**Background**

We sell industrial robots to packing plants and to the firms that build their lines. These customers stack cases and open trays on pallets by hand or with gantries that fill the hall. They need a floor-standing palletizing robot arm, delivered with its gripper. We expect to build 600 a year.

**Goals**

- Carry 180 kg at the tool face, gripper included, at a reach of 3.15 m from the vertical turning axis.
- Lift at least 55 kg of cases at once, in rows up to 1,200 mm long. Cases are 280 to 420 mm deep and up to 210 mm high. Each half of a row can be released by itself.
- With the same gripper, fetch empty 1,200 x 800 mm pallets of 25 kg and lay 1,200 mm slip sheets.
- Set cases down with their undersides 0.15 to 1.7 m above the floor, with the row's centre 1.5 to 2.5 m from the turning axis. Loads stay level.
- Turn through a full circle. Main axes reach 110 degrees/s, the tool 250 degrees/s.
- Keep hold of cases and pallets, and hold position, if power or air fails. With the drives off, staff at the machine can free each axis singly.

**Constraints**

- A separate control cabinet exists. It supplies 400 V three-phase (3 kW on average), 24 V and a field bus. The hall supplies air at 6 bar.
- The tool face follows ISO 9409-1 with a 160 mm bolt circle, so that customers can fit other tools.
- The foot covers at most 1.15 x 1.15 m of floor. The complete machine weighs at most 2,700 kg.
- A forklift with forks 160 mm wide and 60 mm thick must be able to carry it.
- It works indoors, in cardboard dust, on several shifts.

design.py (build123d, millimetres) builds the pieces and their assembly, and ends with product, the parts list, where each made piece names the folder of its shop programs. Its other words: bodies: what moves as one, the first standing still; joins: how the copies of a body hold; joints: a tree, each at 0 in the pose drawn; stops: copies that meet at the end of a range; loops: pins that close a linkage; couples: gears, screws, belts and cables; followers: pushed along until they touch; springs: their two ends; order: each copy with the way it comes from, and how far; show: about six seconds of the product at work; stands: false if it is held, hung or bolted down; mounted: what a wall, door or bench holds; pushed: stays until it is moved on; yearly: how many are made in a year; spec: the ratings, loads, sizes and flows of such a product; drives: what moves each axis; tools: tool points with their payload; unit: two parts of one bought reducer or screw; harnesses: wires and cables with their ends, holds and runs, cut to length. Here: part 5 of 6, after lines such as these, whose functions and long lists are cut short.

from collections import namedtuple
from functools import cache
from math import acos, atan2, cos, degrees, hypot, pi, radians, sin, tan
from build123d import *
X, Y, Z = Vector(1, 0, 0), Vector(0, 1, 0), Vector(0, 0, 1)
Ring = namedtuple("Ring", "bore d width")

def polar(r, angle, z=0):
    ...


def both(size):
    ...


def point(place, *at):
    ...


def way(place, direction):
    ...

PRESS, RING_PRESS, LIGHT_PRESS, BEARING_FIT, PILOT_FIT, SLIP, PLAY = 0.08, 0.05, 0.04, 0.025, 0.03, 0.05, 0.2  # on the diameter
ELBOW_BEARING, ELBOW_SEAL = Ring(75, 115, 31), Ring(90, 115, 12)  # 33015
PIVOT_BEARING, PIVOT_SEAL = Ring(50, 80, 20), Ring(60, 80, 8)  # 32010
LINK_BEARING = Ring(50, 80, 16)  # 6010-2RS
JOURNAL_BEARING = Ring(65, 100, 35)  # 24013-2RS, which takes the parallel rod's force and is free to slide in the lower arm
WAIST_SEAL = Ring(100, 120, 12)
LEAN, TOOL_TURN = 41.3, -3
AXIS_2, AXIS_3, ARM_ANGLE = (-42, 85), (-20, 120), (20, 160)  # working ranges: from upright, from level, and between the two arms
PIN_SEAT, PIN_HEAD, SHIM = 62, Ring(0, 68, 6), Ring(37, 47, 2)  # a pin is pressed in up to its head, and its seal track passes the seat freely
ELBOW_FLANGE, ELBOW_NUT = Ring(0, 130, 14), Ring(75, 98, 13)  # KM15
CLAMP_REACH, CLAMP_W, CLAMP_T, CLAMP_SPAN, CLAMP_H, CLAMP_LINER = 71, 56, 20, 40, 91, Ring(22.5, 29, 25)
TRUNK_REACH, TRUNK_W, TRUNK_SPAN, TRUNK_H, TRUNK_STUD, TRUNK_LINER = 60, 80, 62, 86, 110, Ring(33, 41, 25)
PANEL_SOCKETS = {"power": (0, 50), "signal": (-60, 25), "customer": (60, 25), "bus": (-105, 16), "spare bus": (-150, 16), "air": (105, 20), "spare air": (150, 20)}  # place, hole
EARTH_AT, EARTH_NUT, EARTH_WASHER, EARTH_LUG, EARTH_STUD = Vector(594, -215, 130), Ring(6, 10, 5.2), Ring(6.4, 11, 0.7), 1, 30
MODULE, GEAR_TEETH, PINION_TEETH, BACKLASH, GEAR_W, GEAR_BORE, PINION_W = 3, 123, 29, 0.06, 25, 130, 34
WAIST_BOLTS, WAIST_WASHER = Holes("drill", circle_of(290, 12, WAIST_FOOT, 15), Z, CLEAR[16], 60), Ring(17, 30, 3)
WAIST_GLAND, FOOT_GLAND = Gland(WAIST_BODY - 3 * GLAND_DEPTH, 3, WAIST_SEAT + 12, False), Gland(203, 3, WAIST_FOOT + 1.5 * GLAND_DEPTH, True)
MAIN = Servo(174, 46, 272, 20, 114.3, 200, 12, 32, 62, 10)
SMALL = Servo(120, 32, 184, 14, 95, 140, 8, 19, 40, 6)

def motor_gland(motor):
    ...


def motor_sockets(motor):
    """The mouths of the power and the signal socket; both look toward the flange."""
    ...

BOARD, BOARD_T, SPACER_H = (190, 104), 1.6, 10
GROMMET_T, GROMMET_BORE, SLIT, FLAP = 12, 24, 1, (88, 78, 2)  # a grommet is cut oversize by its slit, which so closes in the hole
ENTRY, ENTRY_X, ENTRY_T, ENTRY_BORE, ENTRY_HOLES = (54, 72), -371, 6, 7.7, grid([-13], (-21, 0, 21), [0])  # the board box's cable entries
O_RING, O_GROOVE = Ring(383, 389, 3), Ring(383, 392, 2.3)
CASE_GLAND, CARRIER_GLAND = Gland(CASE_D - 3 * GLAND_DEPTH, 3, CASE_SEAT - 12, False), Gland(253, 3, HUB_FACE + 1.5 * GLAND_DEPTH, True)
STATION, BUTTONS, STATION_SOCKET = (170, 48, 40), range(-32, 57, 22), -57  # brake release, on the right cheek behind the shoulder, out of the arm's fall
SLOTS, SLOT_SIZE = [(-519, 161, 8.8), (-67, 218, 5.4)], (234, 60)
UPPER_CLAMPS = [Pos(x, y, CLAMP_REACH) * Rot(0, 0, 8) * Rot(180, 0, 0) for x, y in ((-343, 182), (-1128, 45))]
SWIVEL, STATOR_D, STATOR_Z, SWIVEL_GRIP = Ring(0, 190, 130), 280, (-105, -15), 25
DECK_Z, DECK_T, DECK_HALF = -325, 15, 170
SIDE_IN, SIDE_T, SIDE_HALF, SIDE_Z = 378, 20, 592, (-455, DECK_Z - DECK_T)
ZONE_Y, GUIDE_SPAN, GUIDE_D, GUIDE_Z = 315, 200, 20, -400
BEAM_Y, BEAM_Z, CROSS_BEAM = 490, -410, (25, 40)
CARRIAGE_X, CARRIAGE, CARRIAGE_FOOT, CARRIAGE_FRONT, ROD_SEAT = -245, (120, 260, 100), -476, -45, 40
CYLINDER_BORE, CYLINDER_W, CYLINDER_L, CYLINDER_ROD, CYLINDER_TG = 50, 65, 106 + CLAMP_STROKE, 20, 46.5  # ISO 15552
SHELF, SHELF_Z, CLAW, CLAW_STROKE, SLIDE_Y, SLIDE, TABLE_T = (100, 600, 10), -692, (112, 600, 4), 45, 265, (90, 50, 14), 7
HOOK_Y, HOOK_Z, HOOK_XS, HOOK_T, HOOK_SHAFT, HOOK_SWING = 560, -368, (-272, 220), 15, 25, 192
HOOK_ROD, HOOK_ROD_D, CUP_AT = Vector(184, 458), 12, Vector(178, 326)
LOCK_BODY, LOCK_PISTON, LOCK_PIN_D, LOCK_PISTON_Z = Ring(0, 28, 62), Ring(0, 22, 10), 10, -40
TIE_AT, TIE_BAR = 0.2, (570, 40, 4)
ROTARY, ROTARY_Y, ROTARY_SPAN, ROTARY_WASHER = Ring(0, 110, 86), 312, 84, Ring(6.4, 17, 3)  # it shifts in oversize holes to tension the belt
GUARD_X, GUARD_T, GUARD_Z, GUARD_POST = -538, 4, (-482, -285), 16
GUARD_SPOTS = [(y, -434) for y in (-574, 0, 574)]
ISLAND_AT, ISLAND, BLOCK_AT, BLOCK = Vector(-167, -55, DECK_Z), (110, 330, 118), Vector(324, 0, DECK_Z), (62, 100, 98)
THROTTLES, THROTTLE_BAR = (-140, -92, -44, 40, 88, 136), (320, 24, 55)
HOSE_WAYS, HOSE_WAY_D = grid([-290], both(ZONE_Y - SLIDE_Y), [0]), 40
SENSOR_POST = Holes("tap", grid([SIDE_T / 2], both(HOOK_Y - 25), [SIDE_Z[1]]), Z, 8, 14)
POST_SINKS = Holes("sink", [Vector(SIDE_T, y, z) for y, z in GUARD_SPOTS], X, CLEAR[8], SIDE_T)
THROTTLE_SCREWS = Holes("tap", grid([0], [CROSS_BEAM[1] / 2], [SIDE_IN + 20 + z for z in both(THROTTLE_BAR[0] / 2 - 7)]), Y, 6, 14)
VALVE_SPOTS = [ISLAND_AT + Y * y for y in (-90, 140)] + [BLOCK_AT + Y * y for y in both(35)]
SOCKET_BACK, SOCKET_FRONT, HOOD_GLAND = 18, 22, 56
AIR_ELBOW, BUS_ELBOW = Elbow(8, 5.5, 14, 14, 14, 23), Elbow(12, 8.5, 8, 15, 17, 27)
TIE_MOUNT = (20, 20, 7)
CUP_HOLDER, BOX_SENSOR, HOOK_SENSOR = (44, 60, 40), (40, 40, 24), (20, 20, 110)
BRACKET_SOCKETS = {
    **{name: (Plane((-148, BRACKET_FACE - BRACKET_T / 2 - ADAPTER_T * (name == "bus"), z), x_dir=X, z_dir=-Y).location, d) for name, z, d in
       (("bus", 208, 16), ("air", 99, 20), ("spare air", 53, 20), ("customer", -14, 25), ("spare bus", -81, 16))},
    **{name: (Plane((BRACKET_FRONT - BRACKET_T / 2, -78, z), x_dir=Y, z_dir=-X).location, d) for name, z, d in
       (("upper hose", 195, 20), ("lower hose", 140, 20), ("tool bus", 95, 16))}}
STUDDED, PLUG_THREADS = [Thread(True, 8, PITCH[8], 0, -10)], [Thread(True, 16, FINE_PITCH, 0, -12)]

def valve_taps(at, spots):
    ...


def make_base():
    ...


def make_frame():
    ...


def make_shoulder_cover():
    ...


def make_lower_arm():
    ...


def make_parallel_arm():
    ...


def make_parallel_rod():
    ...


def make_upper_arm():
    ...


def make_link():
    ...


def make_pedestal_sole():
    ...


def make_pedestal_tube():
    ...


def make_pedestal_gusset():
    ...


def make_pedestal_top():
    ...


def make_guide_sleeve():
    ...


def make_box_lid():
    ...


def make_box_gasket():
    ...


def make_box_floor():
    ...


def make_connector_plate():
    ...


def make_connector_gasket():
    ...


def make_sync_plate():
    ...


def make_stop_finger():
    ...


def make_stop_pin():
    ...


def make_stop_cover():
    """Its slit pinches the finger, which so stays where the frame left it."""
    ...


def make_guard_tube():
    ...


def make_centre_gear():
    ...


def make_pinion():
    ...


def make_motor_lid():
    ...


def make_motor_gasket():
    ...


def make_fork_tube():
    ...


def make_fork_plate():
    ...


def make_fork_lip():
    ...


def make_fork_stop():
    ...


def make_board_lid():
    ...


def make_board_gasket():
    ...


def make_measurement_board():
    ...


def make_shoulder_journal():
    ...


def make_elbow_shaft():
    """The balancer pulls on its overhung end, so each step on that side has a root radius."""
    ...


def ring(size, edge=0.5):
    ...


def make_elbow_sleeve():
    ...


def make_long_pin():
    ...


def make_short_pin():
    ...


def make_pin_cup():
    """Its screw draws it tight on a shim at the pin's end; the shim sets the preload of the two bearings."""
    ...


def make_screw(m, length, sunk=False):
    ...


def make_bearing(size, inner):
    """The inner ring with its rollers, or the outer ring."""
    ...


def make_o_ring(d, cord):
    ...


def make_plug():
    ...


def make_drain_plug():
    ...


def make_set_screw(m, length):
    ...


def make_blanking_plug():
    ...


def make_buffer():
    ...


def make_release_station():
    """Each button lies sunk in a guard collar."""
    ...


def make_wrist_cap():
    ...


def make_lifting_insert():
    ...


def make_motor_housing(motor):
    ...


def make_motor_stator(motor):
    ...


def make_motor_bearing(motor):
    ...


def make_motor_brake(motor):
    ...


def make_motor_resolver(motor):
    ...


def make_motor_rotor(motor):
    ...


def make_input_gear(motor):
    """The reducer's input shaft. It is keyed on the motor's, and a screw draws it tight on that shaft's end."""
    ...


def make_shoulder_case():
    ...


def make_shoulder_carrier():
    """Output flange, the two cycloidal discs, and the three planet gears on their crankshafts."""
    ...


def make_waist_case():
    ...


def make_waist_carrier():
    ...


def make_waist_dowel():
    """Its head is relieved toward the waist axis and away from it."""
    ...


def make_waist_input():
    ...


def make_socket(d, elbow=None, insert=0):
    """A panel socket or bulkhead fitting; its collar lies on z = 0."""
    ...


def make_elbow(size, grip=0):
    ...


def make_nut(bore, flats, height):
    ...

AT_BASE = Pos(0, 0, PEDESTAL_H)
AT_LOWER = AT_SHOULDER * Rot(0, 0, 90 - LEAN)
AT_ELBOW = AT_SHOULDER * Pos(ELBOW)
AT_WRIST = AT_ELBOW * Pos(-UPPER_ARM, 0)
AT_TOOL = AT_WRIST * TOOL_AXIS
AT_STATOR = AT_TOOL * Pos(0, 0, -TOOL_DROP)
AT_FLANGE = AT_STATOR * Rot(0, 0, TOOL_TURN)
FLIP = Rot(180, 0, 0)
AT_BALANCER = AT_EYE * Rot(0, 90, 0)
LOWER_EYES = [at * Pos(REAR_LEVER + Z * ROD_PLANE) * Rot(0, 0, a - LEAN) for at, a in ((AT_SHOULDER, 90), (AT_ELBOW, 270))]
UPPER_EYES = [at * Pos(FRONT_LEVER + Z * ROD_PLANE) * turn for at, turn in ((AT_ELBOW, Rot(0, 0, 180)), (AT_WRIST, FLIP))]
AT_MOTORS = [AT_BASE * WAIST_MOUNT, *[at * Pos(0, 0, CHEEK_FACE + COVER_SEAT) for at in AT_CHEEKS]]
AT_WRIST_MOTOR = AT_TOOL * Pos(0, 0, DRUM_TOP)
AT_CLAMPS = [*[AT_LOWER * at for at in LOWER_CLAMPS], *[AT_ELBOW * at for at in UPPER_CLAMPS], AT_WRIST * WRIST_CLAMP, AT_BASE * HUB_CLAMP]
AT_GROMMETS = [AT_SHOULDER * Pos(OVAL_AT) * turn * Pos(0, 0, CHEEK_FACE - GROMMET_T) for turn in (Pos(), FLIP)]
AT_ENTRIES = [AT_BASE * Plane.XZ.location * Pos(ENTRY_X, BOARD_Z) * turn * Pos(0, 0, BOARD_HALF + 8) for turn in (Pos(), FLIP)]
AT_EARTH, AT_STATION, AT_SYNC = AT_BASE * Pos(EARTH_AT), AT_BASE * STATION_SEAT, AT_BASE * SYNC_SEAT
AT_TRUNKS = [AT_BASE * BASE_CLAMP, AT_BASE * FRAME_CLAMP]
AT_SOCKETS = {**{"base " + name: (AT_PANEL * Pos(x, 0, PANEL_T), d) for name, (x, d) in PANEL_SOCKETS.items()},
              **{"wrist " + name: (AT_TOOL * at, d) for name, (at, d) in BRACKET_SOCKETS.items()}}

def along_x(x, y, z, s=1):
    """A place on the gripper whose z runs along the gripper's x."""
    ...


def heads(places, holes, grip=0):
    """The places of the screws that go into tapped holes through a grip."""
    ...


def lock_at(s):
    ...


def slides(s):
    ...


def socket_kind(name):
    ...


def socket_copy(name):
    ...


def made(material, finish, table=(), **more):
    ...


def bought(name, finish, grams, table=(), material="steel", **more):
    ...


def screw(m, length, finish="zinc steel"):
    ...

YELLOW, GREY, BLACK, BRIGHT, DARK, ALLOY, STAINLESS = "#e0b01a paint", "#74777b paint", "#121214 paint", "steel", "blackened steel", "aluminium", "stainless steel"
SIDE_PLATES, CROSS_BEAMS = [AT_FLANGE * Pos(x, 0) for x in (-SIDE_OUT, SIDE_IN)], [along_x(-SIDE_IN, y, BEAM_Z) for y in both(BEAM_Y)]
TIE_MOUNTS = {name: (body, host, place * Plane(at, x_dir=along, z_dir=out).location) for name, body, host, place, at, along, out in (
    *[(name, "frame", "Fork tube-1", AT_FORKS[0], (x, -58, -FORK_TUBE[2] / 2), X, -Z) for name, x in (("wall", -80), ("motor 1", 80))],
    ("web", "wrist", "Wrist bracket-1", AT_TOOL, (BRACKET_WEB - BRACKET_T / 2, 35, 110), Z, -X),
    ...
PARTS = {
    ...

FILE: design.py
    "Post screw": ({"bought": "ISO10642 M8x35", "finish": "zinc steel"}, dict(tool=heads(SIDE_PLATES[:1], POST_SINKS))),
    "Guard": (made("aluminium 5052-H32", "#123f7c paint"), dict(tool=[along_x(GUARD_X - GUARD_T, 0, 0)])),
    "Guard screw": (screw(8, 20), dict(tool=[along_x(GUARD_X - GUARD_T, y, z, -1) for y, z in GUARD_SPOTS])),
    "Valve island": (bought("valve island with bus node, 24 V 1 A", "#c5c9cf paint", 3200, [valve_taps(ISLAND_AT, VALVE_SPOTS[:2])], "aluminium"), dict(tool=[AT_FLANGE * Pos(ISLAND_AT)])),
    "Pressure block": (bought("pressure regulator block, 4 ways, 10 bar", BLACK, 800, [valve_taps(BLOCK_AT, VALVE_SPOTS[2:])], "aluminium"), dict(tool=[AT_FLANGE * Pos(BLOCK_AT)])),
    "Valve screw": (screw(6, 25), dict(tool=[AT_FLANGE * Pos(p - Z * DECK_T) * FLIP for p in VALVE_SPOTS])),
    "Throttle bar": (bought("manifold with six one-way flow controls and piloted check valves", ALLOY, 900, material="aluminium"),
                     dict(tool=[AT_FLANGE * Pos(20, s * BEAM_Y, BEAM_Z + CROSS_BEAM[1] / 2) * Rot(0, 0, 90 + 90 * s) for s in both(1)])),
    "Throttle screw": (screw(6, 65), dict(tool=heads(CROSS_BEAMS, THROTTLE_SCREWS, THROTTLE_BAR[2]))),
    "Tie mount": (bought("self-adhesive cable tie mount 20 x 20", "black plastic", 2, material="PA6"),
                  {body: [at for b, _, at in TIE_MOUNTS.values() if b == body] for body, _, _ in TIE_MOUNTS.values()}),
    "Hook sensor": (bought("inductive sensor 24 V, post form, senses sideways, range 5", STAINLESS, 150, STUDDED), dict(tool=heads(SIDE_PLATES[:1], SENSOR_POST))),
}
PLACES = {name: [at for places in bodies.values() for at in places] for name, (_, bodies) in PARTS.items()}
BODY_OF = {f"{name}-{k + 1}": body.replace("_", " ") for name, (_, bodies) in PARTS.items() for k, body in enumerate(b for b, places in bodies.items() for _ in places)}


def copies(name, *numbers):
    return [f"{name}-{k}" for k in numbers or range(1, len(PLACES[name]) + 1)]


def screw_size(name):
    return [int(v) for v in PARTS[name][0]["bought"].rpartition("M")[2].split("x")]


def placed(name, piece=None):
    piece = piece or make_screw(*screw_size(name), "10642" in PARTS[name][0]["bought"])
    return [at * piece for at in PLACES[name]]


# ================================================================ joins and order of assembly
def joined(how, first, second):
    return [[a, second[k * len(second) // len(first)], how] for k, a in enumerate(first)]


def put(names, direction=Z, travel=100):
    return {"put": [names] if isinstance(names, str) else names, "from": list(direction), "travel": travel}


def axial(name, *numbers, travel=None, sense=1):
    """Steps that bring copies in along their own axes, one for each direction."""
    steps = {}
    for k in numbers or range(1, len(PLACES[name]) + 1):
        steps.setdefault(tuple(round(v * sense, 6) + 0 for v in way(PLACES[name][k - 1], Z)), []).append(f"{name}-{k}")
    return [put(names, direction, travel or screw_size(name)[1] + 5) for direction, names in steps.items()]


def bearing(kind, k, direction, travel=60):
    return put([f"{kind} outer ring-{k}", f"{kind} inner ring-{k}"], direction, travel)


def motor_unit(name, k):
    parts = [f"{name} {part}-{k}" for part in ("housing", "stator", "brake", "resolver", "rotor")] + copies(f"{name} bearing", 2 * k - 1, 2 * k)
    return [parts, *axial(f"{name} O-ring", k, travel=80, sense=-1)]


def group(name, first, *steps):
    return {"group": name, "steps": [{"put": [first] if isinstance(first, str) else first}, *steps]}


def panel_steps(body):
    def fitted(name, **how):
        numbers = [k for k, copy in enumerate(copies(name), 1) if BODY_OF[copy] == body]
        return axial(name, *numbers, **how) if numbers else []
    return [*[step for kind in dict.fromkeys(map(socket_kind, AT_SOCKETS)) for step in fitted(kind, travel=30)],
            *[step for d in (50, 25, 16, 20) for step in fitted(f"Lock nut M{d}", travel=20, sense=-1)]]


def mounts_on(*hosts):
    return axial("Tie mount", *[k for k, (_, host, _) in enumerate(TIE_MOUNTS.values(), 1) if host in hosts], travel=100)


def buffer_steps(*numbers):
    return [step for k in numbers for step in axial("Buffer", k, travel=40) + axial("Buffer screw", 2 * k - 1, 2 * k)]


def lid_steps(motor, k, first):
    return [*axial(f"{motor} gasket", k, travel=40), *axial(f"{motor} lid", k, travel=40), *axial("Motor lid screw", *range(first, first + 8))]


def closing(k):
    """The liner is sprung over the harness, and the cap screwed down on it."""
    return [*[put(f"{name}-{k}", way(AT_CLAMPS[k - 1], Z), 30) for name in ("Clamp liner", "Clamp cap")], *axial("Clamp cap screw", 2 * k - 1, 2 * k)]


def led_in(names, place, *moves):
    return {"put": put(names)["put"], "path": [list(way(place, Vector(move))) for move in moves]}


CLAMP_BLOCKS = copies("Long clamp") + copies("Harness clamp")
LEFT, RIGHT, ALONG, SPRING_WAY = -Y, Y, way(AT_FLANGE, X), way(AT_BALANCER, Z)
JOINS = [
    *joined("weld", ["Pedestal sole-1", "Pedestal top-1", *copies("Pedestal gusset")], ["Pedestal tube-1"]), *joined("weld", copies("Pedestal gusset"), ["Pedestal sole-1"]),  # MAG fillets
    *joined("weld", copies("Fork tube"), copies("Fork plate")), *joined("weld", copies("Fork lip"), copies("Fork plate")),
    *joined("weld", copies("Fork stop"), copies("Fork tube")),
    *joined("weld", copies("Rod eye"), ["Lower rod-1", "Upper rod-1"]), *joined("weld", ["Rod cap-1", "Top cap-1"], ["Balancer can-1"]),
    *joined("weld", ["Balancer ear-1", "Guide tube-1"], ["Top cap-1"]), ["Balancer eye-1", "Eye shank-1", "weld"], ["Piston-1", "Piston rod-1", "weld"],
    ["Shroud floor-1", "Shroud-1", "weld"],  # TIG
    *joined("glue", copies("Cup screw"), ["Short pin-1", *copies("Long pin")]), *joined("glue", ["Elbow nut-1", "Link screw-1"], ["Elbow shaft-1"]),  # thread locker
    *joined("glue", ["Balancer stud-1", *copies("Stud")], ["Frame-1", "Frame-1", "Link-1", "Link-1", "Tilt housing-1"]), ["Eye shank-1", "Piston rod-1", "glue"],  # thread locker
    *joined("glue", copies("End screw"), ["Balancer stud-1", *copies("Stud"), "Elbow shaft-1", "Motor rotor-1"]), *joined("glue", copies("Cylinder rod"), copies("Carriage")),  # thread locker
    *joined("glue", copies("Cup stem"), copies("Cup shaft")), *joined("glue", copies("Hook sensor") + copies("Hook lock"), ["Front side plate-1"]),  # thread locker
    *joined("glue", copies("Sensor spacer"), copies("Hanger", 2, 3)), *joined("glue", copies("Box sensor"), copies("Cross beam") + copies("Sensor spacer")),  # thread locker
    ["Tool plug-1", socket_copy("wrist customer"), "press"],  # it is held by its own latch
    *joined("press", copies("Air elbow"), [socket_copy("wrist upper hose"), socket_copy("wrist lower hose")]),  # the fitting's collet grips the stem
    ["Hub plug-1", "Tilt housing-1", "glue"], *joined("glue", copies("Input screw"), copies("Motor rotor", 2, 3)), ["Wrist input screw-1", "Wrist motor rotor-1", "glue"],  # thread locker
    *joined("press", copies("Guide sleeve"), ["Pedestal top-1"]), *joined("press", copies("Waist dowel"), ["Base-1"]), *joined("press", copies("Blanking plug"), ["Base-1", "Frame-1"]),
    ["Rod wiper-1", "Rod cap-1", "press"], *joined("press", copies("Spring guide"), ["Piston rod-1"]),
    ["Stop cover-1", "Base-1", "glue"], ["Cable flap-1", "Frame-1", "glue"], ["Fence pad-1", "Fence-1", "glue"], *joined("press", copies("Grommet") + copies("Board grommet"), ["Frame-1"]),
    *joined("press", ["Stop pin-1", "Guard tube-1"], ["Base-1"]), ["Waist seal-1", "Frame-1", "press"], *joined("weld", copies("Lifting insert"), copies("Fork tube")),
    *joined("press", copies("Elbow outer ring") + copies("Elbow seal"), ["Lower arm-1"]), ["Shoulder journal-1", "Parallel arm-1", "press"], ["Journal inner ring-1", "Shoulder journal-1", "press"],
    *joined("press", copies("Pivot outer ring"), ["Parallel rod-1", "Parallel rod-1", "Upper arm-1"]), *joined("press", copies("Link outer ring"), ["Link-1"]),
    *joined("press", copies("Pivot seal"), ["Parallel rod-1", "Parallel rod-1", "Upper arm-1"]),
    *joined("press", ["Short pin-1", *copies("Long pin")], ["Parallel arm-1", "Upper arm-1", "Tilt housing-1"]), *joined("press", copies("Wrist cap"), ["Tilt housing-1"]),
    *joined("press", copies("Eye outer ring"), ["Balancer eye-1", *copies("Rod eye"), "Balancer ear-1"]), ["Cap bush-1", "Rod cap-1", "press"], ["Piston bush-1", "Piston rod-1", "press"],
    *joined("press", copies("Guide bush"), copies("Carriage")), *joined("press", copies("Hook bush"), ["Front side plate-1", "Rear side plate-1"]),
    *joined("press", copies("Hub pin"), copies("Hook shaft")), *joined("press", copies("Flag pin"), copies("Hook shaft")), *joined("press", copies("Pulley pin"), copies("Hook shaft") + copies("Actuator shaft")),
    *joined("press", copies("Suction cup"), copies("Cup stem")), *joined("glue", copies("Tie mount"), [host for _, host, _ in TIE_MOUNTS.values()])]
SUBASSEMBLIES = [
    group("waist gear", ["Waist carrier-1", "Waist case-1", "Waist input-1"], put("Waist O-ring-1"), put("Foot O-ring-1", -Z), put("Centre gear-1"), *axial("Gear screw")),
    group("frame", "Frame-1", put("@waist gear", -Z, 220), *axial("Waist case screw"), put("Waist seal-1"), *axial("Pad screw"),
          put("Trunk clamp-2"), put(copies("Trunk stud"), Z, 115), put(CLAMP_BLOCKS[5], X, 20),
          *axial("Clamp screw", 7, 8), *axial("Oil plug", 5, 6, travel=20), *axial("Blanking plug", 2, travel=20), *buffer_steps(1, 2, 3, 4),
          put("Release station-1", RIGHT), *axial("Station screw"),
          *axial("Board spacer", travel=120), put("Measurement board-1", -X, 120), *axial("Board screw")),
    group("connector plate", "Connector plate-1", *panel_steps("base")),
    group("foot", "Base-1", put("Guard tube-1"), put(copies("Waist dowel")), *axial("Drain plug", 3, travel=20),
          put("Earth stud-1"), *[step for k in (1, 2) for name in ("Earth lock washer", "Earth nut") for step in axial(name, k, travel=25)],
          put("Connector gasket-1", X, 150), put("@connector plate", X, 150), *axial("Connector plate screw"), *axial("Blanking plug", 1, travel=20), put("Sync plate-1"), *axial("Sync screw"),
          put("Stop cover-1"), put("Stop finger-1", Z, 150), put("Stop pin-1", LEFT), put("@frame", Z, 260), put(copies("Waist washer"), -Z), *axial("Waist bolt"), put("Box floor-1", -Z), *axial("Box floor screw")),
    group("motor 1", *motor_unit("Motor", 1), put("Pinion-1", -Z), put("End washer-7", -Z), *axial("End screw", 7)),
    *[group(f"motor {k + 1}", *motor_unit("Motor", k + 1), *axial("Shoulder input", k, travel=80, sense=-1), *axial("Input screw", k)) for k in (1, 2)],
    group("motor 4", *motor_unit("Wrist motor", 1), put("Wrist input-1", -Z), *axial("Wrist input screw")),
    *[group(f"reducer {k + 1}", [f"Shoulder {part}-{k}" for part in ("case", "carrier")], put(f"Case O-ring-{k}", side, 120), put(f"Carrier O-ring-{k}", side))
      for k, side in ((1, RIGHT), (2, LEFT))],
    group("parallel arm", "Parallel arm-1", put("Shoulder journal-1", LEFT), bearing("Journal", 1, LEFT), *buffer_steps(5)),
    group("arms", "Lower arm-1", bearing("Elbow", 1, LEFT), bearing("Elbow", 2, RIGHT), *axial("Elbow seal", travel=30), put("@parallel arm", RIGHT, 260)),
    group("upper arm", "Upper arm-1", bearing("Pivot", 5, LEFT), bearing("Pivot", 6, RIGHT), *axial("Pivot seal", 5, 6, travel=30), *buffer_steps(6)),
    group("parallel rod", "Parallel rod-1", *[bearing("Pivot", k, LEFT if k % 2 else RIGHT) for k in range(1, 5)], *axial("Pivot seal", 1, 2, 3, 4, travel=30)),
    group("link", "Link-1", bearing("Link", 1, LEFT), put("Link spacer-1", RIGHT), bearing("Link", 2, RIGHT), *axial("Stud", 2, 3, travel=40)),
    group("lower rod", "Lower rod-1", *[put(f"Rod eye-{k}", way(at, -X)) for k, at in enumerate(LOWER_EYES, 1)], bearing("Eye", 2, LEFT), bearing("Eye", 3, LEFT)),
    group("upper rod", "Upper rod-1", *[put(f"Rod eye-{k}", way(at, -X)) for k, at in enumerate(UPPER_EYES, 3)], bearing("Eye", 4, LEFT), bearing("Eye", 5, RIGHT)),
    group("wrist bracket", "Wrist bracket-1", *mounts_on("Wrist bracket-1"), put("Socket adapter-1", LEFT), *panel_steps("wrist")),
    group("wrist", "Tilt housing-1", put(["Wrist case-1", "Wrist carrier-1"], -Z, 120), *axial("Wrist case screw"), put("Turning disc-1", -Z), *axial("Disc screw"),
          put(CLAMP_BLOCKS[4], way(AT_CLAMPS[4], Z), 40), *axial("Clamp screw", 5, 6), put("@motor 4", Z, 500), *axial("Wrist motor screw"), *lid_steps("Wrist motor", 1, 25),
          *axial("Stud", 4, travel=40), *axial("Hub plug", travel=15), put("@wrist bracket", LEFT, 250), *axial("Bracket screw")),
    group("piston rod", "Piston rod-1", put("Piston-1", SPRING_WAY), put("Piston bush-1", SPRING_WAY), *[put(guide, -SPRING_WAY, 680) for guide in copies("Spring guide")]),
    group("top cap", "Top cap-1", put("Balancer ear-1", SPRING_WAY), put("Guide tube-1", -SPRING_WAY)),  # welded on a mandrel
    group("rod end", "Eye shank-1", put("Balancer eye-1", -SPRING_WAY), bearing("Eye", 1, LEFT), put("Eye cover-1", LEFT), *axial("Eye cover screw")),
    group("balancer", "Balancer can-1", put("Rod cap-1", -SPRING_WAY), put("Cap bush-1", -SPRING_WAY), put("Rod wiper-1", -SPRING_WAY), put(["Outer spring-1", "Inner spring-1"], SPRING_WAY, 700),
          put("@piston rod", SPRING_WAY, 850), put("@top cap", SPRING_WAY, 560), bearing("Eye", 6, LEFT), put("@rod end", -SPRING_WAY)),
    *[group(f"fork pocket {k}", f"Fork plate-{k}", put(f"Fork tube-{k}", side), put(f"Fork lip-{k}", side), put(f"Fork stop-{k}", -X), *axial("Lifting insert", 2 * k - 1, 2 * k, travel=30)) for k, side in ((1, LEFT), (2, RIGHT))],
    group("shroud", "Shroud-1", put("Shroud floor-1", -Z)),
    *[step for k in (1, 2) for two, four in [((2 * k - 1, 2 * k), range(4 * k - 3, 4 * k + 1))] for step in (
        group(f"claw {k}", f"Shelf-{k}", put(copies("Jaw rib", *four)), *axial("Rib screw", *four),
              *[put([f"Claw slide-{n}", f"Slide table-{n}"], -Z) for n in two], *axial("Slide screw", *four), put(f"Claw-{k}", -Z), *axial("Claw screw", *four)),
        group(f"carriage {k}", f"Carriage-{k}", *axial("Guide bush", *four, travel=60, sense=-1), put([f"Clamp cylinder-{k}", f"Cylinder rod-{k}"], ALONG),
              *mounts_on(f"Clamp cylinder-{k}", f"Carriage-{k}")),
        group(f"hooks {k}", f"Hook shaft-{k}", *axial("Hook hub", *two, travel=260, sense=-1), *axial("Hub pin", *two, travel=70), put(f"Hook-{two[0]}", -ALONG, 220), put(f"Hook rod-{k}", ALONG),
              put(f"Hook-{two[1]}", ALONG, 220), *axial("Hub screw", *four), *axial("Hook rod screw", *two), *axial("Tie bar", k, travel=30), *axial("Tie bar screw", *two),
              *[put([f"Cup swivel-{n}", f"Cup shaft-{n}"], ALONG * q, 60) for n, q in zip(two, both(1))], *axial("Cup swivel screw", *four), *axial("Cup stem", *two, travel=20),
              *axial("Suction cup", *two, travel=20), put(f"Hook flag-{k}", -ALONG), *axial("Flag pin", k, travel=60), *mounts_on(*copies("Hook", *two))))],
    group("rear side", "Rear side plate-1", put(copies("Hook bush", 3, 4), ALONG), put(copies("Hanger"), -ALONG), *axial("Side screw", *range(13, 21))),
    group("gripper", "Front side plate-1", put(copies("Hook bush", 1, 2), ALONG), *mounts_on("Front side plate-1"), *[put([f"Hook lock-{k}", f"Lock pin-{k}"], -ALONG, 40) for k in (1, 2)],
          *[put([f"Hook actuator-{k}", f"Actuator shaft-{k}"], ALONG) for k in (1, 2)], *axial("Actuator washer", travel=20), *axial("Actuator screw"),
          put(copies("Guard post"), -ALONG), *axial("Post screw"), put(copies("Guide shaft") + copies("Cross beam"), ALONG), *axial("Side screw", *range(1, 7)),
          *[put(f"@{name} {k}", ALONG, 860) for name in ("carriage", "hooks") for k in (1, 2)], put("@rear side", ALONG), *axial("Side screw", *range(7, 13)), *axial("Side screw", *range(21, 29)),
          put("Deck-1"), *axial("Deck screw"), *mounts_on("Deck-1"), put(["Valve island-1", "Pressure block-1"]), *axial("Valve screw"), put(copies("Throttle bar"), ALONG, 20), *axial("Throttle screw"), put(copies("Hook sensor")),
          *axial("Sensor spacer", travel=20), *axial("Box sensor", travel=20), put("Fence-1", -Z), *axial("Fence screw"), put("Fence pad-1", -ALONG, 20), put(copies("Jaw"), -Z), *axial("Jaw screw"), put("@claw 1", -ALONG), put("@claw 2", -ALONG), *axial("Shelf screw"),
          *[put(copies(name), -ALONG) for name in ("Pulley", "Hook belt", "Drive pulley")], *axial("Pulley pin", travel=60), put("Guard-1", -ALONG), *axial("Guard screw"))]
ORDER = [
    {"put": ["Pedestal sole-1"]}, put("Pedestal tube-1"), put(copies("Pedestal gusset")), put("Pedestal top-1"), put(copies("Guide sleeve")), *SUBASSEMBLIES,
    put("@foot"), *[led_in(copies(name, *numbers), AT_BASE, (0, 0, 205), (0, s * 400, 0)) for name in ("Foot washer", "Foot bolt") for numbers, s in ((range(1, 5), 1), (range(5, 9), -1))],
    put("@motor 1", Z, 400), *axial("Motor screw", 1, 2, 3, 4), *lid_steps("Motor", 1, 1),
    *axial("Balancer stud", travel=80), *axial("Stud", 1, travel=40), put("@arms", Z, 700),
    *[step for k, side in ((1, LEFT), (2, RIGHT)) for share in [lambda n: range(n * k - n + 1, n * k + 1)] for step in (
        put(f"@reducer {k + 1}", side, 160), *axial("Case screw", *share(24)), *axial("Carrier screw", *share(9)),
        put(f"Cover O-ring-{k}", side), put(f"Shoulder cover-{k}", side), *axial("Cover screw", *share(16)), *axial("Oil plug", *share(2), travel=20), *axial("Drain plug", k, travel=20),
        put(f"@motor {k + 1}", side), *axial("Motor screw", *range(4 * k + 1, 4 * k + 5)), *lid_steps("Motor", k + 1, 8 * k + 1))],
    put("@lower rod", LEFT, 40), put("@upper arm", Z, 300), put("Elbow shaft-1", LEFT, 380), *axial("Elbow screw"), put("Elbow sleeve-1", RIGHT, 180), put("Elbow nut-1", RIGHT, 120),
    put("@parallel rod", X, 250), put("Short pin-1", RIGHT, 130), put("Long pin-1", LEFT, 220), put("@wrist", -X, 200), put("Long pin-2", LEFT, 220),
    *axial("Preload shim", travel=70), *axial("Pin cup", travel=70), *axial("Cup screw"), *axial("Wrist cap", travel=20),
    put("@upper rod", RIGHT), put("@link", RIGHT), put("Link washer-1", RIGHT), *axial("Link screw"),
    put("@balancer", LEFT),  # held at length by its jacking screws, which then give way to the breathers
    *axial("End washer", *range(1, 7), travel=12), *axial("End screw", *range(1, 7)), *axial("Breather", travel=20), put("@fork pocket 1", LEFT), put("@fork pocket 2", RIGHT),
    *axial("Fork bolt"), *axial("Fork screw"), *mounts_on("Fork tube-1"),
    # The harness is drawn through the empty castings. Each inner clamp is closed on a bight of it outside the nearest opening, and goes back in with it.
    *[led_in(names, AT_BASE, (42, 0, 0), (150, 0, -15), (60, 105, 0), (800, 0, 0)) for names in ("Clamp liner-6", "Clamp cap-6", copies("Clamp cap screw", 11, 12))],
    *[led_in(names, AT_BASE, (0, 0, 45), (130, 75, 0), (800, 0, 0)) for names in ("Trunk liner-2", "Trunk cap-1", copies("Trunk nut"))],
    *[led_in(name, AT_BASE, (0, 0, -5), (150, 0, 0), (0, 0, 200)) for name in ("Trunk clamp-1", "Trunk liner-1", "Draw cap-1")], *axial("Draw screw"),
    *[step for k in (1, 2) for step in (
        group(f"clamp {k}", CLAMP_BLOCKS[k - 1], put(f"Hand cover-{k}", RIGHT), *axial("Long clamp screw", 2 * k - 1, 2 * k), *closing(k)),
        put(f"@clamp {k}", RIGHT, 140), *axial("Hand cover screw", *range(4 * k - 3, 4 * k + 1)))],
    *[step for k, at in zip((4, 3), UPPER_CLAMPS[::-1]) for step in (
        group(f"clamp {k}", CLAMP_BLOCKS[k - 1], *closing(k)),  # the front one rides on the harness to the nose, where fingers steady it through the cable way
        led_in(f"@clamp {k}", AT_ELBOW, (0, 0, -15), (SLOTS[0][0] - at.position.X, SLOTS[0][1] - at.position.Y, 0), (0, 0, 150)), *axial("Clamp screw", 2 * k - 5, 2 * k - 4))],
    *closing(5), *axial("Air elbow", travel=20), *axial("Bus elbow", travel=15),
    *axial("Grommet", travel=20), *axial("Board grommet", travel=30), put("Cable flap-1", LEFT, 20),
    put("Box gasket-1"), put("Box lid-1"), *axial("Box lid screw"), put("Board gasket-1", -X), put("Board lid-1", -X), *axial("Board lid screw"),
    put(["Swivel rotor-1", "Swivel stator-1"], -Z, 170), *axial("Swivel screw"), *axial("Stay screw"), put("@shroud", -Z, 140), *axial("Shroud screw"),
    put("Column-1", -Z), *axial("Column screw"), put("@gripper", -Z, 500), *axial("Deck bolt"), put("Tool plug-1", LEFT)]


# ================================================================ wiring and air
# The controller stands in a cabinet of its own, with the fuses; its stop circuit opens the motor and the brake contactors. Rails at the connector plate:
#   400 V 3-phase from drives 1 to 4   power socket     17.5 A (50 A peak) to each of motors 1 to 3 (4x4), 6 A (18 A peak) to motor 4 (4x1), each with its earth core
#                                                       and its screen on the plugs' shells; pin 17 earths the base casting at its own stud
#   24 V 3.2 A from the brake contactor   signal socket    through the board's diodes to the four brakes
#   24 V 2.5 A logic supply               signal socket    measurement board (0.3 A) and, through a 2 A fuse and J6, the release station; RS-485 to the axis computer
#                                                       A battery unit beside the cabinet backs this supply up
#   24 V 2 A tool supply                  customer socket  through the tool plug and the slip ring to the valve island, which feeds and reads the gripper's sensors
#   field bus, in and out                 bus sockets      through the slip ring to the valve island
#   6 bar air, two lines                  air fittings     through the swivel and the pressure block to the valve island
# Each motor's brake, resolver and PTC hang on five screened twisted pairs from the board's J2 to J5; the screens reach the frame through the board's spacers.
# A brake is released by hand while the station's enable button and its own are both held; the board reports either contact if it sticks.
HOST_PINS, BRAKE_AMPS, MOTOR_AMPS = ["+24V", "BRAKES", "LINE_A", "SCREEN", "GND", "GND", "LINE_B"], (0.9, 0.9, 0.9, 0.5), (17.5, 17.5, 17.5, 6)
RELEASE_PINS = ["RELEASE", "ARMED", "BRAKE1", "BRAKE2", "BRAKE3", "BRAKE4"]
COLOURS = ["red", "blue", "white", "brown", "green", "yellow", "grey", "pink", "violet", "orange", "black"]
PLUG_L = {"M40": 90, "M23": 64, "M17": 52, "M12": 40, "M8": 30}
SUPPLY_HOSE, JUMPER_HOSE, THIN_HOSE = {"kind": "black PU hose 8x5.5", "d": 8}, {"kind": "white PU hose 8x5.5", "d": 8}, {"kind": "white PU hose 6x4", "d": 6}
BUS_CABLE, SENSOR_CABLE = {"kind": "green 4x0.34 screened robot cable", "d": 5.7}, {"kind": "yellow 3x0.25 robot cable", "d": 4.3}
FEEDBACK_CABLE = {"kind": "11x0.25 screened robot cable, five screened twisted pairs and their drain", "d": 8}
HOST_CABLE, RELEASE_CABLE = {"kind": "7x0.5 screened robot cable, three twisted pairs and the drain", "d": 8}, {"kind": "6x0.75 robot cable", "d": 8}


def motor_pins(k):
    """The four motors' PTCs lie in one loop."""
    return [f"BRAKE{k}", "GND", "EXC_A", "EXC_B", *[f"{wave}{k}_{leg}" for wave in ("SIN", "COS") for leg in "AB"], f"PTC{k}", f"PTC{k + 1}" if k < 4 else "GND", "SCREEN"]


def end(on, by, place, at, out, **more):
    return {"on": on, "by": by, "at": list(point(place, Vector(at))), "out": list(way(place, out)), **more}


def hold(place, at, along, **more):
    return {"at": list(point(place, Vector(at))), "along": list(way(place, Vector(along).normalized())), **more}


def tied(name, d):
    return hold(TIE_MOUNTS[name][2], Z * (TIE_MOUNT[2] + d / 2), X, tie=f"Tie mount-{list(TIE_MOUNTS).index(name) + 1}")


def via(place, *spots):
    return [list(point(place, *p)) for p in spots]


def socket_end(name, by, front=False, **more):
    return end(socket_copy(name), by, AT_SOCKETS[name][0], Z * (SOCKET_FRONT if front else -SOCKET_BACK), Z if front else -Z, **more)


def cable(kind, start, finish, nets=(), amps=(), first=1, colours=COLOURS):
    cores = [[net, str(first + k), str(1 + k), colours[k], amps[k] if k < len(amps) else 0.05] for k, net in enumerate(nets)]
    return {**({"kind": kind} if isinstance(kind, str) else kind), "from": start, "to": finish, **({"cores": cores} if cores else {})}


def harness(name, ends, holds, runs, cables, **more):
    """A stretch without a length of its own is cut to the smooth line through its points."""
    def measured(run):
        if isinstance(run, dict):
            return {**run, "via": measured(run["via"])}
        if isinstance(run[1], int):
            return run
        stops = [{**ends, **holds}[key] for key in (run[0], run[-1])]
        a, b = [Vector(s["at"]) + Vector(s.get("out", Z)) * PLUG_L.get(s.get("by", "-").split()[0], 0) * ("drawn" not in s) for s in stops]
        spots = [a, *map(Vector, run[1:-1]), b]
        ways = [Vector(s["out"]) if "out" in s else Vector(s["along"]) * (1 if Vector(s["along"]).dot(lead) > 0 else -1) for s, lead in zip(stops, (spots[1] - a, spots[-2] - b))]
        return [run[0], round(Edge.make_spline(spots, tangents=[ways[0], -ways[1]]).length), *run[1:]]
    return {"name": name, "ends": ends, "holds": holds, "runs": [measured(run) for run in runs], "cables": cables, **more}


def lead(name, kind, start, finish, spots, nets=(), amps=(), **more):
    return harness(name, {"a": start, "b": finish}, {}, [["a", *spots, "b"]], [cable(kind, "a", "b", nets, amps)], **more)


def sleeved(*run):
    return {"via": list(run), "cover": "sleeve"}


def bus_nets(name):
    return [f"{name} {wire}" for wire in ("TD+", "RD+", "TD-", "RD-")]


TOOL_NETS, TOOL_AMPS, SENSOR_NETS = ["US 24V", "UA 0V", "US 0V", "UA 24V"], (0.5, 1.5, 0.5, 1.5), ["US 24V", "SIGNAL", "US 0V"]
TOOL_LINES = {"customer": "M12 4", "bus": "M12 4", "spare bus": "M12 4", "air": "fitting", "spare air": "fitting"}
MOTORS = [*[(f"Motor housing-{k}", at, MAIN) for k, at in enumerate(AT_MOTORS, 1)], ("Wrist motor housing-1", AT_WRIST_MOTOR, SMALL)]
ARM_HARNESS = harness(
    "Arm",
    {"base power": socket_end("base power", "M40 17", amps=30),
     "base signal": socket_end("base signal", "M17 7"),
     "station": end("Release station-1", "M12 6", AT_STATION, (STATION_SOCKET, 0, STATION[2]), Z),
     "earth": end("Earth nut-1", "ring M6", AT_EARTH, Z * (EARTH_WASHER.width + EARTH_NUT.width), -X, row=list(Z)),
     **{f"base {name}": socket_end(f"base {name}", by, keyed="coded") for name, by in TOOL_LINES.items()},
     **{f"wrist {name}": socket_end(f"wrist {name}", by, keyed="coded") for name, by in TOOL_LINES.items()},
     **{f"J{k}": {"board": "Measurement board-1", "ref": f"J{k}"} for k in range(1, 7)},  # no two of these housings have the same number of ways
     **{f"{name} {k}": end(copy, by, at, mouth, -Z) for k, (copy, at, motor) in enumerate(MOTORS, 1) for name, by, mouth in zip(("power", "signal"), ("M23 4" if motor is MAIN else "M17 4", "M12 12"), motor_sockets(motor))}},
    {"base": hold(AT_TRUNKS[0], Z * TRUNK_REACH, X, by="Trunk liner-1", after="Draw cap-1"), "frame": hold(AT_TRUNKS[1], Z * TRUNK_REACH, X, by="Trunk liner-2", after="Trunk cap-1"),
     **{name: hold(at, Z * CLAMP_REACH, X, by=f"Clamp liner-{k}", after=f"@clamp {k}" if k < 5 else f"Clamp cap-{k}") for k, (name, at) in enumerate(zip(("lower 1", "lower 2", "upper 1", "upper 2", "wrist", "hub"), AT_CLAMPS), 1)},
     **{name: hold(at, Z * GROMMET_T / 2, Z, by=f"Grommet-{k}", after=f"Grommet-{k}") for k, (name, at) in enumerate(zip(("left", "right"), AT_GROMMETS), 1)},
     **{f"entry {k}": hold(AT_ENTRIES[n], ENTRY_HOLES[row] + Z * ENTRY_T / 2, Z, by=f"Board grommet-{n + 1}", after=f"Board grommet-{n + 1}")
        for k, n, row in ((1, 1, 0), (2, 0, 0), (3, 0, 1), (4, 1, 2), (5, 0, 2), (6, 1, 1))},
     "wall": tied("wall", 20), "motor 1": tied("motor 1", 20),
     "motor 4": hold(AT_TOOL, (-25, -134, -165), Z), "riser": hold(AT_TOOL, (-160, 45, -150), (0, -1, 1.5))},
    [*[sleeved(f"base {name}", "base") if name == "power" else [f"base {name}", "base"] for name in PANEL_SOCKETS],
     # A loose turn lies on the base's floor. It winds and unwinds with axis 1, so that little twist is left for the stretch in the guard tube.
     sleeved("base", *via(AT_BASE, (260, 35, 80), (130, 165, 40), (-50, 205, 31), (-195, 70, 31), (-175, -105, 31), (-30, -175, 45), (85, -100, 85), (50, -10, 165), (5, 10, 270), (18, 10, 450),
                          (-15, -15, 535), (-75, -52, 535)), "frame"),
     ["frame", *via(AT_BASE, (-250, -105, 533)), "hub"],
     ["frame", *via(AT_BASE, (-235, -145, 490), (-283, -250, 450)), "left"],
     ["frame", *via(AT_BASE, (-225, -55, 500), (-250, 90, 470), (-285, 250, 448)), "right"],
     *[[f"J{k}", 100, f"entry {k}"] for k in range(1, 7)],
     ["frame", *via(AT_BASE, (-215, -55, 522), (-250, 90, 510), (-285, 180, 495), (-355, 195, 489)), "entry 1"],
     *[[f"entry {k}", *via(AT_BASE, (-362, s * 190, z), (-305, s * 250, 448)), side] for k, side, s, z in ((2, "left", -1, 447), (3, "left", -1, 462), (4, "right", 1, 447), (6, "right", 1, 462))],
     ["right", *via(AT_BASE, (-285, 440, 442), (-235, 482, 435)), "station"],
     ["entry 5", *via(AT_BASE, (-360, -195, 489), (-295, -205, 492), (-252, -150, 505), (-268, -110, 552)), "hub"],
     ["left", *via(AT_BASE, (-250, -415, 436), (-160, -415, 408)), "wall"], ["wall", "motor 1"],
     *[["motor 1", *via(AT_BASE, (x + 30, -388, 406), (x + 85, -330, 445), (x + 30, -278, 520)), name] for name, x in (("power 1", 190), ("signal 1", 175))],
     ["base power", *via(AT_BASE, (495, -60, 135), (505, -180, 140)), "earth"],
     *[[side, *via(AT_BASE, (-295, s * 440, 500), (-300, s * 470, 650)), f"{name} {k}"] for side, s, k in (("left", -1, 2), ("right", 1, 3)) for name in ("power", "signal")],
     sleeved("hub", 632, *via(AT_LOWER, (-30, -5, 95), (170, 60, 50)), "lower 1"), sleeved("lower 1", "lower 2"),
     sleeved("lower 2", 885, *via(AT_LOWER, (1100, 55, 0), (1258, 88, 0)), *via(AT_ELBOW, (-85, 168, 0), (-190, 215, 0)), "upper 1"), sleeved("upper 1", "upper 2"),
     # It has length to spare when axis 3 winds it round the wrist's hub; its slack is led up into the nose, clear of the stowed hooks.
     sleeved("upper 2", 510, *via(AT_WRIST, (135, 55, 0), (75, 40, 0), (70, -25, 0), (98, -100, 0), (50, -155, 0)), "wrist"),
     ["wrist", *via(AT_TOOL, (130, -65, -205), (45, -135, -225)), "motor 4"], ["motor 4", "power 4"], ["motor 4", "signal 4"],
     sleeved("wrist", *via(AT_TOOL, (130, 65, -200), (10, 138, -215), (-120, 115, -205)), "riser"),
     *[["riser", *via(AT_TOOL, (-154, -10, BRACKET_SOCKETS[name][0].position.Z * 0.87 - 20)), f"wrist {name}"] for name in TOOL_LINES]],
    [*[cable(f"4x{4 if k < 4 else 1} screened robot cable 600 V", "base power", f"power {k}", [f"U{k}", f"V{k}", f"W{k}", "PE"], [amps] * 3, 4 * k - 3, ["brown", "black", "grey", "green-yellow"])
       for k, amps in enumerate(MOTOR_AMPS, 1)],
     *[cable(FEEDBACK_CABLE, f"J{k + 1}", f"signal {k}", motor_pins(k), [amps] * 2) for k, amps in enumerate(BRAKE_AMPS, 1)],
     cable(HOST_CABLE, "base signal", "J1", HOST_PINS, (2.3, 3.2, 0.05, 0.05, 1.8, 1.8)), cable(RELEASE_CABLE, "J6", "station", RELEASE_PINS, (2, 0.05, *BRAKE_AMPS)),
     cable("4x0.75 robot cable", "base customer", "wrist customer", TOOL_NETS, TOOL_AMPS),
     *[cable(BUS_CABLE, f"base {name}", f"wrist {name}", bus_nets(name)) for name in ("bus", "spare bus")],
     *[cable(SUPPLY_HOSE, f"base {name}", f"wrist {name}") for name in ("air", "spare air")]],
    wires=[["PE", "base power.17", "earth.1", "4 mm2 green-yellow"]], after="Tie mount-2")
STATOR_PORTS = {"upper hose": ("fitting", 140), "lower hose": ("fitting", 150), "tool bus": ("M12 4", 161), "spare bus": ("M12 4", 199), "customer": ("M12 4", 210)}
TOOL_HARNESS = harness(
    "Tool",
    {**{name: socket_end("wrist " + name, by, True, keyed="coded") for name, (by, _) in STATOR_PORTS.items()},
     "customer": end(socket_copy("wrist customer"), "heavy-duty 4", PLACES["Tool plug"][0], (HOOD_GLAND, 0, 40), X, drawn="Tool plug-1", amps=4),
     **{"swivel " + name: end("Swivel stator-1", by, AT_STATOR, polar(129, a, STATOR_Z[1]), Z, keyed="coded") for name, (by, a) in STATOR_PORTS.items()}},
    {"loop": hold(AT_TOOL, (-365, -70, 300), (-1, 0.9, 1.3)), "web": tied("web", 20), "foot": hold(AT_TOOL, (-149, 0, -160), Z)},
    [["upper hose", "loop"], ["lower hose", "loop"], ["tool bus", "loop"], ["customer", *via(AT_TOOL, (-290, -135, 70)), "loop"],
     ["spare bus", *via(AT_TOOL, (-205, -235, -65), (-285, -165, 60)), "loop"],
     sleeved("loop", *via(AT_TOOL, (-335, 30, 345), (-190, 40, 250)), "web"), sleeved("web", "foot"), *[["foot", "swivel " + name] for name in STATOR_PORTS]],
    [*[cable(SUPPLY_HOSE, name, "swivel " + name) for name in ("upper hose", "lower hose")], cable("grey 4x0.75 robot cable", "customer", "swivel customer", TOOL_NETS, TOOL_AMPS),
     *[cable(BUS_CABLE, name, "swivel " + name, bus_nets(name.removeprefix("tool "))) for name in ("tool bus", "spare bus")]])


def elbow_end(on, by, place, size, **more):
    return end(on, by, place, (size.leg, 0, size.rise), X, **more)


def port(on, at, out, by="fitting", **more):
    return end(on, by, AT_FLANGE, at, out, **more)


def hose(name, start, finish, *spots, kind=THIN_HOSE):
    return lead(name, kind, start, finish, via(AT_FLANGE, *spots))

def sensor_lead(name, socket, out, sensor, spots, mount=None, beyond=()):
    ends = {"a": port("Valve island-1", socket, out, "M8 3", keyed="by the lead's length"), "b": sensor}
    runs = [["a", *via(AT_FLANGE, *spots), "tie"], ["tie", *via(AT_FLANGE, *beyond), "b"]] if mount else [["a", *via(AT_FLANGE, *spots), "b"]]
    return harness(name, ends, {"tie": tied(mount, 5)} if mount else {}, runs, [cable(SENSOR_CABLE, "a", "b", SENSOR_NETS)])


ISLAND_TOP, ISLAND_BACK, BEAM_TOP = DECK_Z + ISLAND[2], ISLAND_AT.X + ISLAND[0] / 2, BEAM_Z + CROSS_BEAM[1] / 2


def zone_lines(k, side, s):
    """Hoses and sensor cables of one half of the gripper."""
    bar, xs, way_y = f"Throttle bar-{k}", sorted(20 - s * x for x in THROTTLES), HOSE_WAYS[k - 1].Y
    outlets = [port(bar, (x, s * BEAM_Y, BEAM_TOP + THROTTLE_BAR[2]), Z) for x in xs]
    outer, inner = [(f"Claw slide-{n}", at) for n, at in zip((2 * k - 1, 2 * k), slides(s))][::-s]
    ejector = lambda n, y: port(f"Cup swivel-{2 * k + n - 1}", (HOOK_XS[n] + both(22)[n], s * (HOOK_Y - CUP_AT.X + y), HOOK_Z + CUP_AT.Y - CUP_HOLDER[1] / 2), -Z)
    cylinder = lambda x: port(f"Clamp cylinder-{k}", (x, s * ZONE_Y, GUIDE_Z + CYLINDER_W / 2), Z)
    tie = lambda x, d: hold(PLACES["Tie bar"][k - 1], (-s * x, 0, TIE_BAR[2] + d / 2), X, tie=f"Tie bar-{k}")
    return [
        *[hose(f"{side} valve {n}", port("Valve island-1", ISLAND_AT + Vector(18 * n - 45, s * ISLAND[1] / 2, 25), Y * s),
               port(bar, (x, s * (BEAM_Y - THROTTLE_BAR[1] / 2), BEAM_TOP + 40), Y * -s)) for n, x in enumerate(xs[1:], 1)],  # the first throttle is spare
        harness(f"{side} claw", {"a": port("Valve island-1", (ISLAND_BACK - ISLAND[0], way_y, DECK_Z + 45), -X), "b": end(inner[0], "fitting", inner[1], (-SLIDE[0] / 2, 0, -6), -X)},
                {name: tied(f"{name} {k}", 7) for name in ("deck", "carriage")},
                [["a", *via(AT_FLANGE, (-272, way_y, -288), (-293, way_y, -328), (-260, way_y, -360)), "deck"],
                 ["deck", 400, *via(AT_FLANGE, (-100, s * 52, -362), (-50, s * 112, -380), (-110, s * 170, -398)), "carriage"],
                 ["carriage", *via(AT_FLANGE, (-300, s * 168, -440), (-310, s * 110, -560), (-338, s * 56, -672)), "b"]], [cable(THIN_HOSE, "a", "b")]),
        hose(f"{side} claw link", *[end(copy, "fitting", at, (15, q * SLIDE[1] / 2, -6), Y * q) for (copy, at), q in ((outer, -s), (inner, s))]),
        harness(f"{side} ejectors", {"a": outlets[3], "b": ejector(0, -10), "c": ejector(0, 10), "d": ejector(1, 0)},
                {"front": tie(-150, 13), "rear": tie(150, 7), "front hook": tied(f"hook {2 * k - 1}", 13), "rear hook": tied(f"hook {2 * k}", 7)},
                [["a", 410, *via(AT_FLANGE, (20, s * 510, -235), (-80, s * 570, -245)), "front"], ["front", "rear"], ["front hook", "b"], ["front hook", "c"], ["rear hook", "d"],
                 *[[name, *via(AT_FLANGE, (x, s * 548, -255)), name + " hook"] for name, x in zip(("front", "rear"), HOOK_XS)]], [cable(THIN_HOSE, "a", "b"), cable(THIN_HOSE, "c", "d")]),
        *[hose(f"{side} hooks {name}", outlet, port(f"Hook actuator-{k}", (x, s * ROTARY_Y, GUIDE_Z + ROTARY.d / 2), Z), (x + 215, s * 445, z), (x + 45, s * 325, z - 15))
          for name, outlet, x, z in (("down", outlets[1], -325, -280), ("up", outlets[2], -345, -265))],
        harness(f"{side} lock", {"a": port("Valve island-1", (ISLAND_BACK - ISLAND[0], s * 90, DECK_Z + 25), -X), "b": end(f"Hook lock-{k}", "fitting", lock_at(s), (-s * LOCK_BODY.d / 2, 0, 6 - LOCK_BODY.width), X * -s)},
                {"tie": tied(f"lock {k}", 7)}, [["a", "tie"], ["tie", *via(AT_FLANGE, (-485, s * 270, -365), (-480, s * 420, -425)), "b"]], [cable(THIN_HOSE, "a", "b")]),
        hose(f"{side} clamp shut", outlets[4], cylinder(SIDE_IN - CYLINDER_L + 15), (100, s * 415, -283), (74, s * 337, -298)),
        harness(f"{side} clamp open", {"a": outlets[5], "b": cylinder(SIDE_IN - 15)}, {"tie": tied(f"cylinder {k}", 7)},
                [["a", *via(AT_FLANGE, (150, s * 420, -280), (150, s * 335, -335)), "tie"], ["tie", *via(AT_FLANGE, (280, s * ZONE_Y, -340), (325, s * ZONE_Y, -300)), "b"]], [cable(THIN_HOSE, "a", "b")]),
        sensor_lead(f"{side} jaw sensor", (-200, ISLAND_AT.Y + s * 125, ISLAND_TOP), Z, port(f"Box sensor-{k}", (CARRIAGE_X - 40, s * (BEAM_Y - 8), BEAM_Z - 32), -X, "lead"),
                    [(-240, ISLAND_AT.Y + s * 128, -145), (-290, ISLAND_AT.Y + s * 145, -260), (-362, s * 280, -330)], f"side {k}", [(-358, s * 462, -400)]),
        sensor_lead(f"{side} hook sensor", (-200, ISLAND_AT.Y + s * 150, ISLAND_TOP), Z, port(f"Hook sensor-{k}", (-SIDE_IN - SIDE_T / 2, SENSOR_POST.spots[k - 1].Y - s * 8, -240), Y * -s, "lead"),
                    [(-240, ISLAND_AT.Y + s * 153, -145), (-330, ISLAND_AT.Y + s * 180, -275)], f"hook sensor {k}"),
        sensor_lead(f"{side} box sensor", (ISLAND_BACK, s * 90, -285), X, end(f"Box sensor-{k + 2}", "lead", PLACES["Box sensor"][k + 1], (s * BOX_SENSOR[0] / 2, 0, BOX_SENSOR[2] / 2), X * s),
                    [(90, s * 85, -295), (190, s * 70, -385)])]


def rotor_port(a, by="fitting"):
    return port("Swivel rotor-1", polar(SWIVEL.d / 2, a, 8 - SWIVEL.width), polar(1, a), by)


HARNESSES = [
    ARM_HARNESS, TOOL_HARNESS,
    lead("Bus jumper", BUS_CABLE, socket_end("wrist bus", "M12 4", True, keyed="coded"), elbow_end(socket_copy("wrist tool bus"), "M12 4", PLACES["Bus elbow"][0], BUS_ELBOW, drawn="Bus elbow-1"),
         via(AT_TOOL, (-115, -240, 150), (-65, -190, 15), (-72, -110, -22), (-140, -80, 0)), bus_nets("bus")),
    *[lead(f"{name} jumper".capitalize(), JUMPER_HOSE, socket_end("wrist " + name, "fitting", True), elbow_end(f"Air elbow-{k}", "fitting", PLACES["Air elbow"][k - 1], AIR_ELBOW),
           via(AT_TOOL, (-190, -190, z), (x, -115, z - 30), (x + 10, -15, z + 20))) for name, k, x, z in (("air", 1, -245, 70), ("spare air", 2, -228, 40))],
    lead("Island bus", {"kind": "green 8x0.34 screened robot cable", "d": 7}, rotor_port(-45, "lead"), port("Valve island-1", (ISLAND_BACK, -195, -285), X, "M12 8"),
         via(AT_FLANGE, (150, -140, -140), (170, -195, -225), (50, -200, -255)), [*TOOL_NETS, *bus_nets("bus")], TOOL_AMPS),
    *[hose(f"Air inlet {k}", rotor_port(s * 10), port("Pressure block-1", BLOCK_AT + Vector(0, s * 37, BLOCK[2]), Z), (230, s * 38, -135), kind=SUPPLY_HOSE) for k, s in enumerate(both(1), 1)],
    hose("Island air", port("Pressure block-1", BLOCK_AT + Vector(-BLOCK[0] / 2, -35, 20), -X), port("Valve island-1", (ISLAND_BACK, -135, DECK_Z + 20), X), kind=SUPPLY_HOSE),
    *zone_lines(1, "Near", -1), *zone_lines(2, "Far", 1)]


# ================================================================ axes
FOLD = [ARM_ANGLE[0] - 90 + LEAN, ARM_ANGLE[1] - 90 + LEAN]
GEAR_RATIO = GEAR_TEETH / PINION_TEETH


def joint(name, on, moves, at, axis, span=None, kind="hinge", **more):
    return {"name": name, "type": kind, "on": on, "moves": moves, "at": list(at.position), "axis": list(axis), **({"range": list(span)} if span else {}), **more}


def pose(waist, lower, upper, turn, seconds, **tool):
    moves = {f"{side} {name}": value for key, value in tool.items() for name in (("cup 1", "cup 2") if key == "cups" else [key]) for side in ("near", "far")}
    return {"move": {"axis 1": waist, "axis 2": lower + LEAN, "axis 3": upper, "axis 4": turn, **moves}, "seconds": seconds}


if __name__ == "__main__":
    assembly = Compound(children=[
        *placed("Pedestal sole", make_pedestal_sole()),  # Pedestal sole
        *placed("Pedestal tube", make_pedestal_tube()),  # Pedestal tube
        *placed("Pedestal gusset", make_pedestal_gusset()),  # Pedestal gusset
        *placed("Pedestal top", make_pedestal_top()),  # Pedestal top
        *placed("Guide sleeve", make_guide_sleeve()),  # Guide sleeve
        *placed("Base", make_base()),  # Base
        *placed("Foot washer", ring(Ring(25, 44, 4))),  # Foot washer
        *placed("Foot bolt"),  # Foot bolt
        *placed("Box gasket", make_box_gasket()),  # Box gasket
        *placed("Box lid", make_box_lid()),  # Box lid
        *placed("Box lid screw"),  # Box lid screw
        *placed("Box floor", make_box_floor()),  # Box floor
        *placed("Box floor screw"),  # Box floor screw
        *placed("Earth stud", make_set_screw(6, EARTH_STUD)),  # Earth stud
        *placed("Earth lock washer", ring(EARTH_WASHER, 0)),  # Earth lock washer
        *placed("Earth nut", make_nut(*EARTH_NUT)),  # Earth nut
        *placed("Connector gasket", make_connector_gasket()),  # Connector gasket
        *placed("Connector plate", make_connector_plate()),  # Connector plate
        *placed("Connector plate screw"),  # Connector plate screw
        *placed("Power socket", make_socket(50)),  # Power socket
        *placed("Signal socket", make_socket(25)),  # Signal socket
        *placed("Customer socket", make_socket(25)),  # Customer socket
        *placed("Bus socket", make_socket(16, BUS_ELBOW, BUS_ELBOW.bore - 0.5)),  # Bus socket
        *placed("Air fitting", make_socket(20, AIR_ELBOW)),  # Air fitting
        *placed("Air elbow", make_elbow(AIR_ELBOW, PRESS)),  # Air elbow
        *placed("Bus elbow", make_elbow(BUS_ELBOW)),  # Bus elbow
        *placed("Lock nut M50", make_nut(50, 56, 5)),  # Lock nut M50
        *placed("Lock nut M25", make_nut(25, 31, 5)),  # Lock nut M25
        *placed("Lock nut M16", make_nut(16, 22, 5)),  # Lock nut M16
        *placed("Lock nut M20", make_nut(20, 26, 5)),  # Lock nut M20
        *placed("Stop finger", make_stop_finger()),  # Stop finger
        *placed("Stop pin", make_stop_pin()),  # Stop pin
        *placed("Stop cover", make_stop_cover()),  # Stop cover
        *placed("Sync plate", make_sync_plate()),  # Sync plate
        *placed("Sync screw"),  # Sync screw
        *placed("Blanking plug", make_blanking_plug()),  # Blanking plug
        *placed("Guard tube", make_guard_tube()),  # Guard tube
        *placed("Waist carrier", make_waist_carrier()),  # Waist carrier
        *placed("Waist case", make_waist_case()),  # Waist case
        *placed("Waist input", make_waist_input()),  # Waist input
        *placed("Foot O-ring", make_o_ring(*FOOT_GLAND[:2])),  # Foot O-ring
        *placed("Waist O-ring", make_o_ring(*WAIST_GLAND[:2])),  # Waist O-ring
        *placed("Waist dowel", make_waist_dowel()),  # Waist dowel
        *placed("Waist washer", ring(WAIST_WASHER, 0)),  # Waist washer
        *placed("Waist bolt"),  # Waist bolt
        *placed("Waist case screw"),  # Waist case screw
        *placed("Centre gear", make_centre_gear()),  # Centre gear
        *placed("Gear screw"),  # Gear screw
        *placed("Pinion", make_pinion()),  # Pinion
        *placed("Waist seal", ring(WAIST_SEAL)),  # Waist seal
        *placed("Frame", make_frame()),  # Frame
        *placed("Pad screw"),  # Pad screw
        *placed("Fork plate", make_fork_plate()),  # Fork plate
        *placed("Fork tube", make_fork_tube()),  # Fork tube
        *placed("Fork lip", make_fork_lip()),  # Fork lip
        *placed("Fork stop", make_fork_stop()),  # Fork stop
        *placed("Fork bolt"),  # Fork bolt
        *placed("Fork screw"),  # Fork screw
        *placed("Lifting insert", make_lifting_insert()),  # Lifting insert
        *placed("Board spacer", ring(Ring(3.2, 6, SPACER_H), 0)),  # Board spacer
        *placed("Measurement board", make_measurement_board()),  # Measurement board
        *placed("Board screw"),  # Board screw
        *placed("Board gasket", make_board_gasket()),  # Board gasket
        *placed("Board lid", make_board_lid()),  # Board lid
        *placed("Board lid screw"),  # Board lid screw
        *placed("Release station", make_release_station()),  # Release station
        *placed("Station screw"),  # Station screw
        *placed("Buffer", make_buffer()),  # Buffer
        *placed("Buffer screw"),  # Buffer screw
        *placed("Motor housing", make_motor_housing(MAIN)),  # Motor housing
        *placed("Motor stator", make_motor_stator(MAIN)),  # Motor stator
        *placed("Motor bearing", make_motor_bearing(MAIN)),  # Motor bearing
        *placed("Motor brake", make_motor_brake(MAIN)),  # Motor brake
        *placed("Motor resolver", make_motor_resolver(MAIN)),  # Motor resolver
        *placed("Motor rotor", make_motor_rotor(MAIN)),  # Motor rotor
        *placed("Motor O-ring", make_o_ring(*motor_gland(MAIN)[:2])),  # Motor O-ring
        *placed("Motor gasket", make_motor_gasket()),  # Motor gasket
        *placed("Motor lid", make_motor_lid()),  # Motor lid
        *placed("Motor lid screw"),  # Motor lid screw
        *placed("Motor screw"),  # Motor screw
        *placed("Shoulder case", make_shoulder_case()),  # Shoulder case
        *placed("Shoulder carrier", make_shoulder_carrier()),  # Shoulder carrier
        *placed("Shoulder input", make_input_gear(MAIN)),  # Shoulder input
        *placed("Input screw"),  # Input screw
        *placed("Case O-ring", make_o_ring(*CASE_GLAND[:2])),  # Case O-ring
        *placed("Carrier O-ring", make_o_ring(*CARRIER_GLAND[:2])),  # Carrier O-ring
        *placed("Case screw"),  # Case screw
        *placed("Carrier screw"),  # Carrier screw
        *placed("Cover O-ring", make_o_ring(O_RING.bore + O_RING.width, O_RING.width)),  # Cover O-ring
        *placed("Shoulder cover", make_shoulder_cover()),  # Shoulder cover
        *placed("Cover screw"),  # Cover screw
        *placed("Oil plug", make_plug()),  # Oil plug
        *placed("Drain plug", make_drain_plug()),  # Drain plug
        *placed("Lower arm", make_lower_arm()),  # Lower arm
        *placed("Parallel arm", make_parallel_arm()),  # Parallel arm
        *placed("Shoulder journal", make_shoulder_journal()),  # Shoulder journal
        *placed("Parallel rod", make_parallel_rod()),  # Parallel rod
        *placed("Upper arm", make_upper_arm()),  # Upper arm
        *placed("Elbow outer ring", make_bearing(ELBOW_BEARING, False)),  # Elbow outer ring
        *placed("Elbow inner ring", make_bearing(ELBOW_BEARING, True)),  # Elbow inner ring
        *placed("Journal outer ring", make_bearing(JOURNAL_BEARING, False)),  # Journal outer ring
        *placed("Journal inner ring", make_bearing(JOURNAL_BEARING, True)),  # Journal inner ring
        *placed("Elbow seal", ring(ELBOW_SEAL)),  # Elbow seal
        *placed("Elbow shaft", make_elbow_shaft()),  # Elbow shaft
        *placed("Elbow screw"),  # Elbow screw
        *placed("Elbow sleeve", make_elbow_sleeve()),  # Elbow sleeve
        *placed("Elbow nut", ring(ELBOW_NUT, 1)),  # Elbow nut
        *placed("Pivot outer ring", make_bearing(PIVOT_BEARING, False)),  # Pivot outer ring
        *placed("Pivot inner ring", make_bearing(PIVOT_BEARING, True)),  # Pivot inner ring
        *placed("Pivot seal", ring(PIVOT_SEAL)),  # Pivot seal
        *placed("Short pin", make_short_pin()),  # Short pin
        *placed("Long pin", make_long_pin()),  # Long pin
        *placed("Preload shim", ring(SHIM, 0)),  # Preload shim
        *placed("Pin cup", make_pin_cup()),  # Pin cup
        *placed("Cup screw"),  # Cup screw
        *placed("Wrist cap", make_wrist_cap()),  # Wrist cap
        *placed("Link", make_link()),  # Link
        *placed("Link outer ring", make_bearing(LINK_BEARING, False)),  # Link outer ring
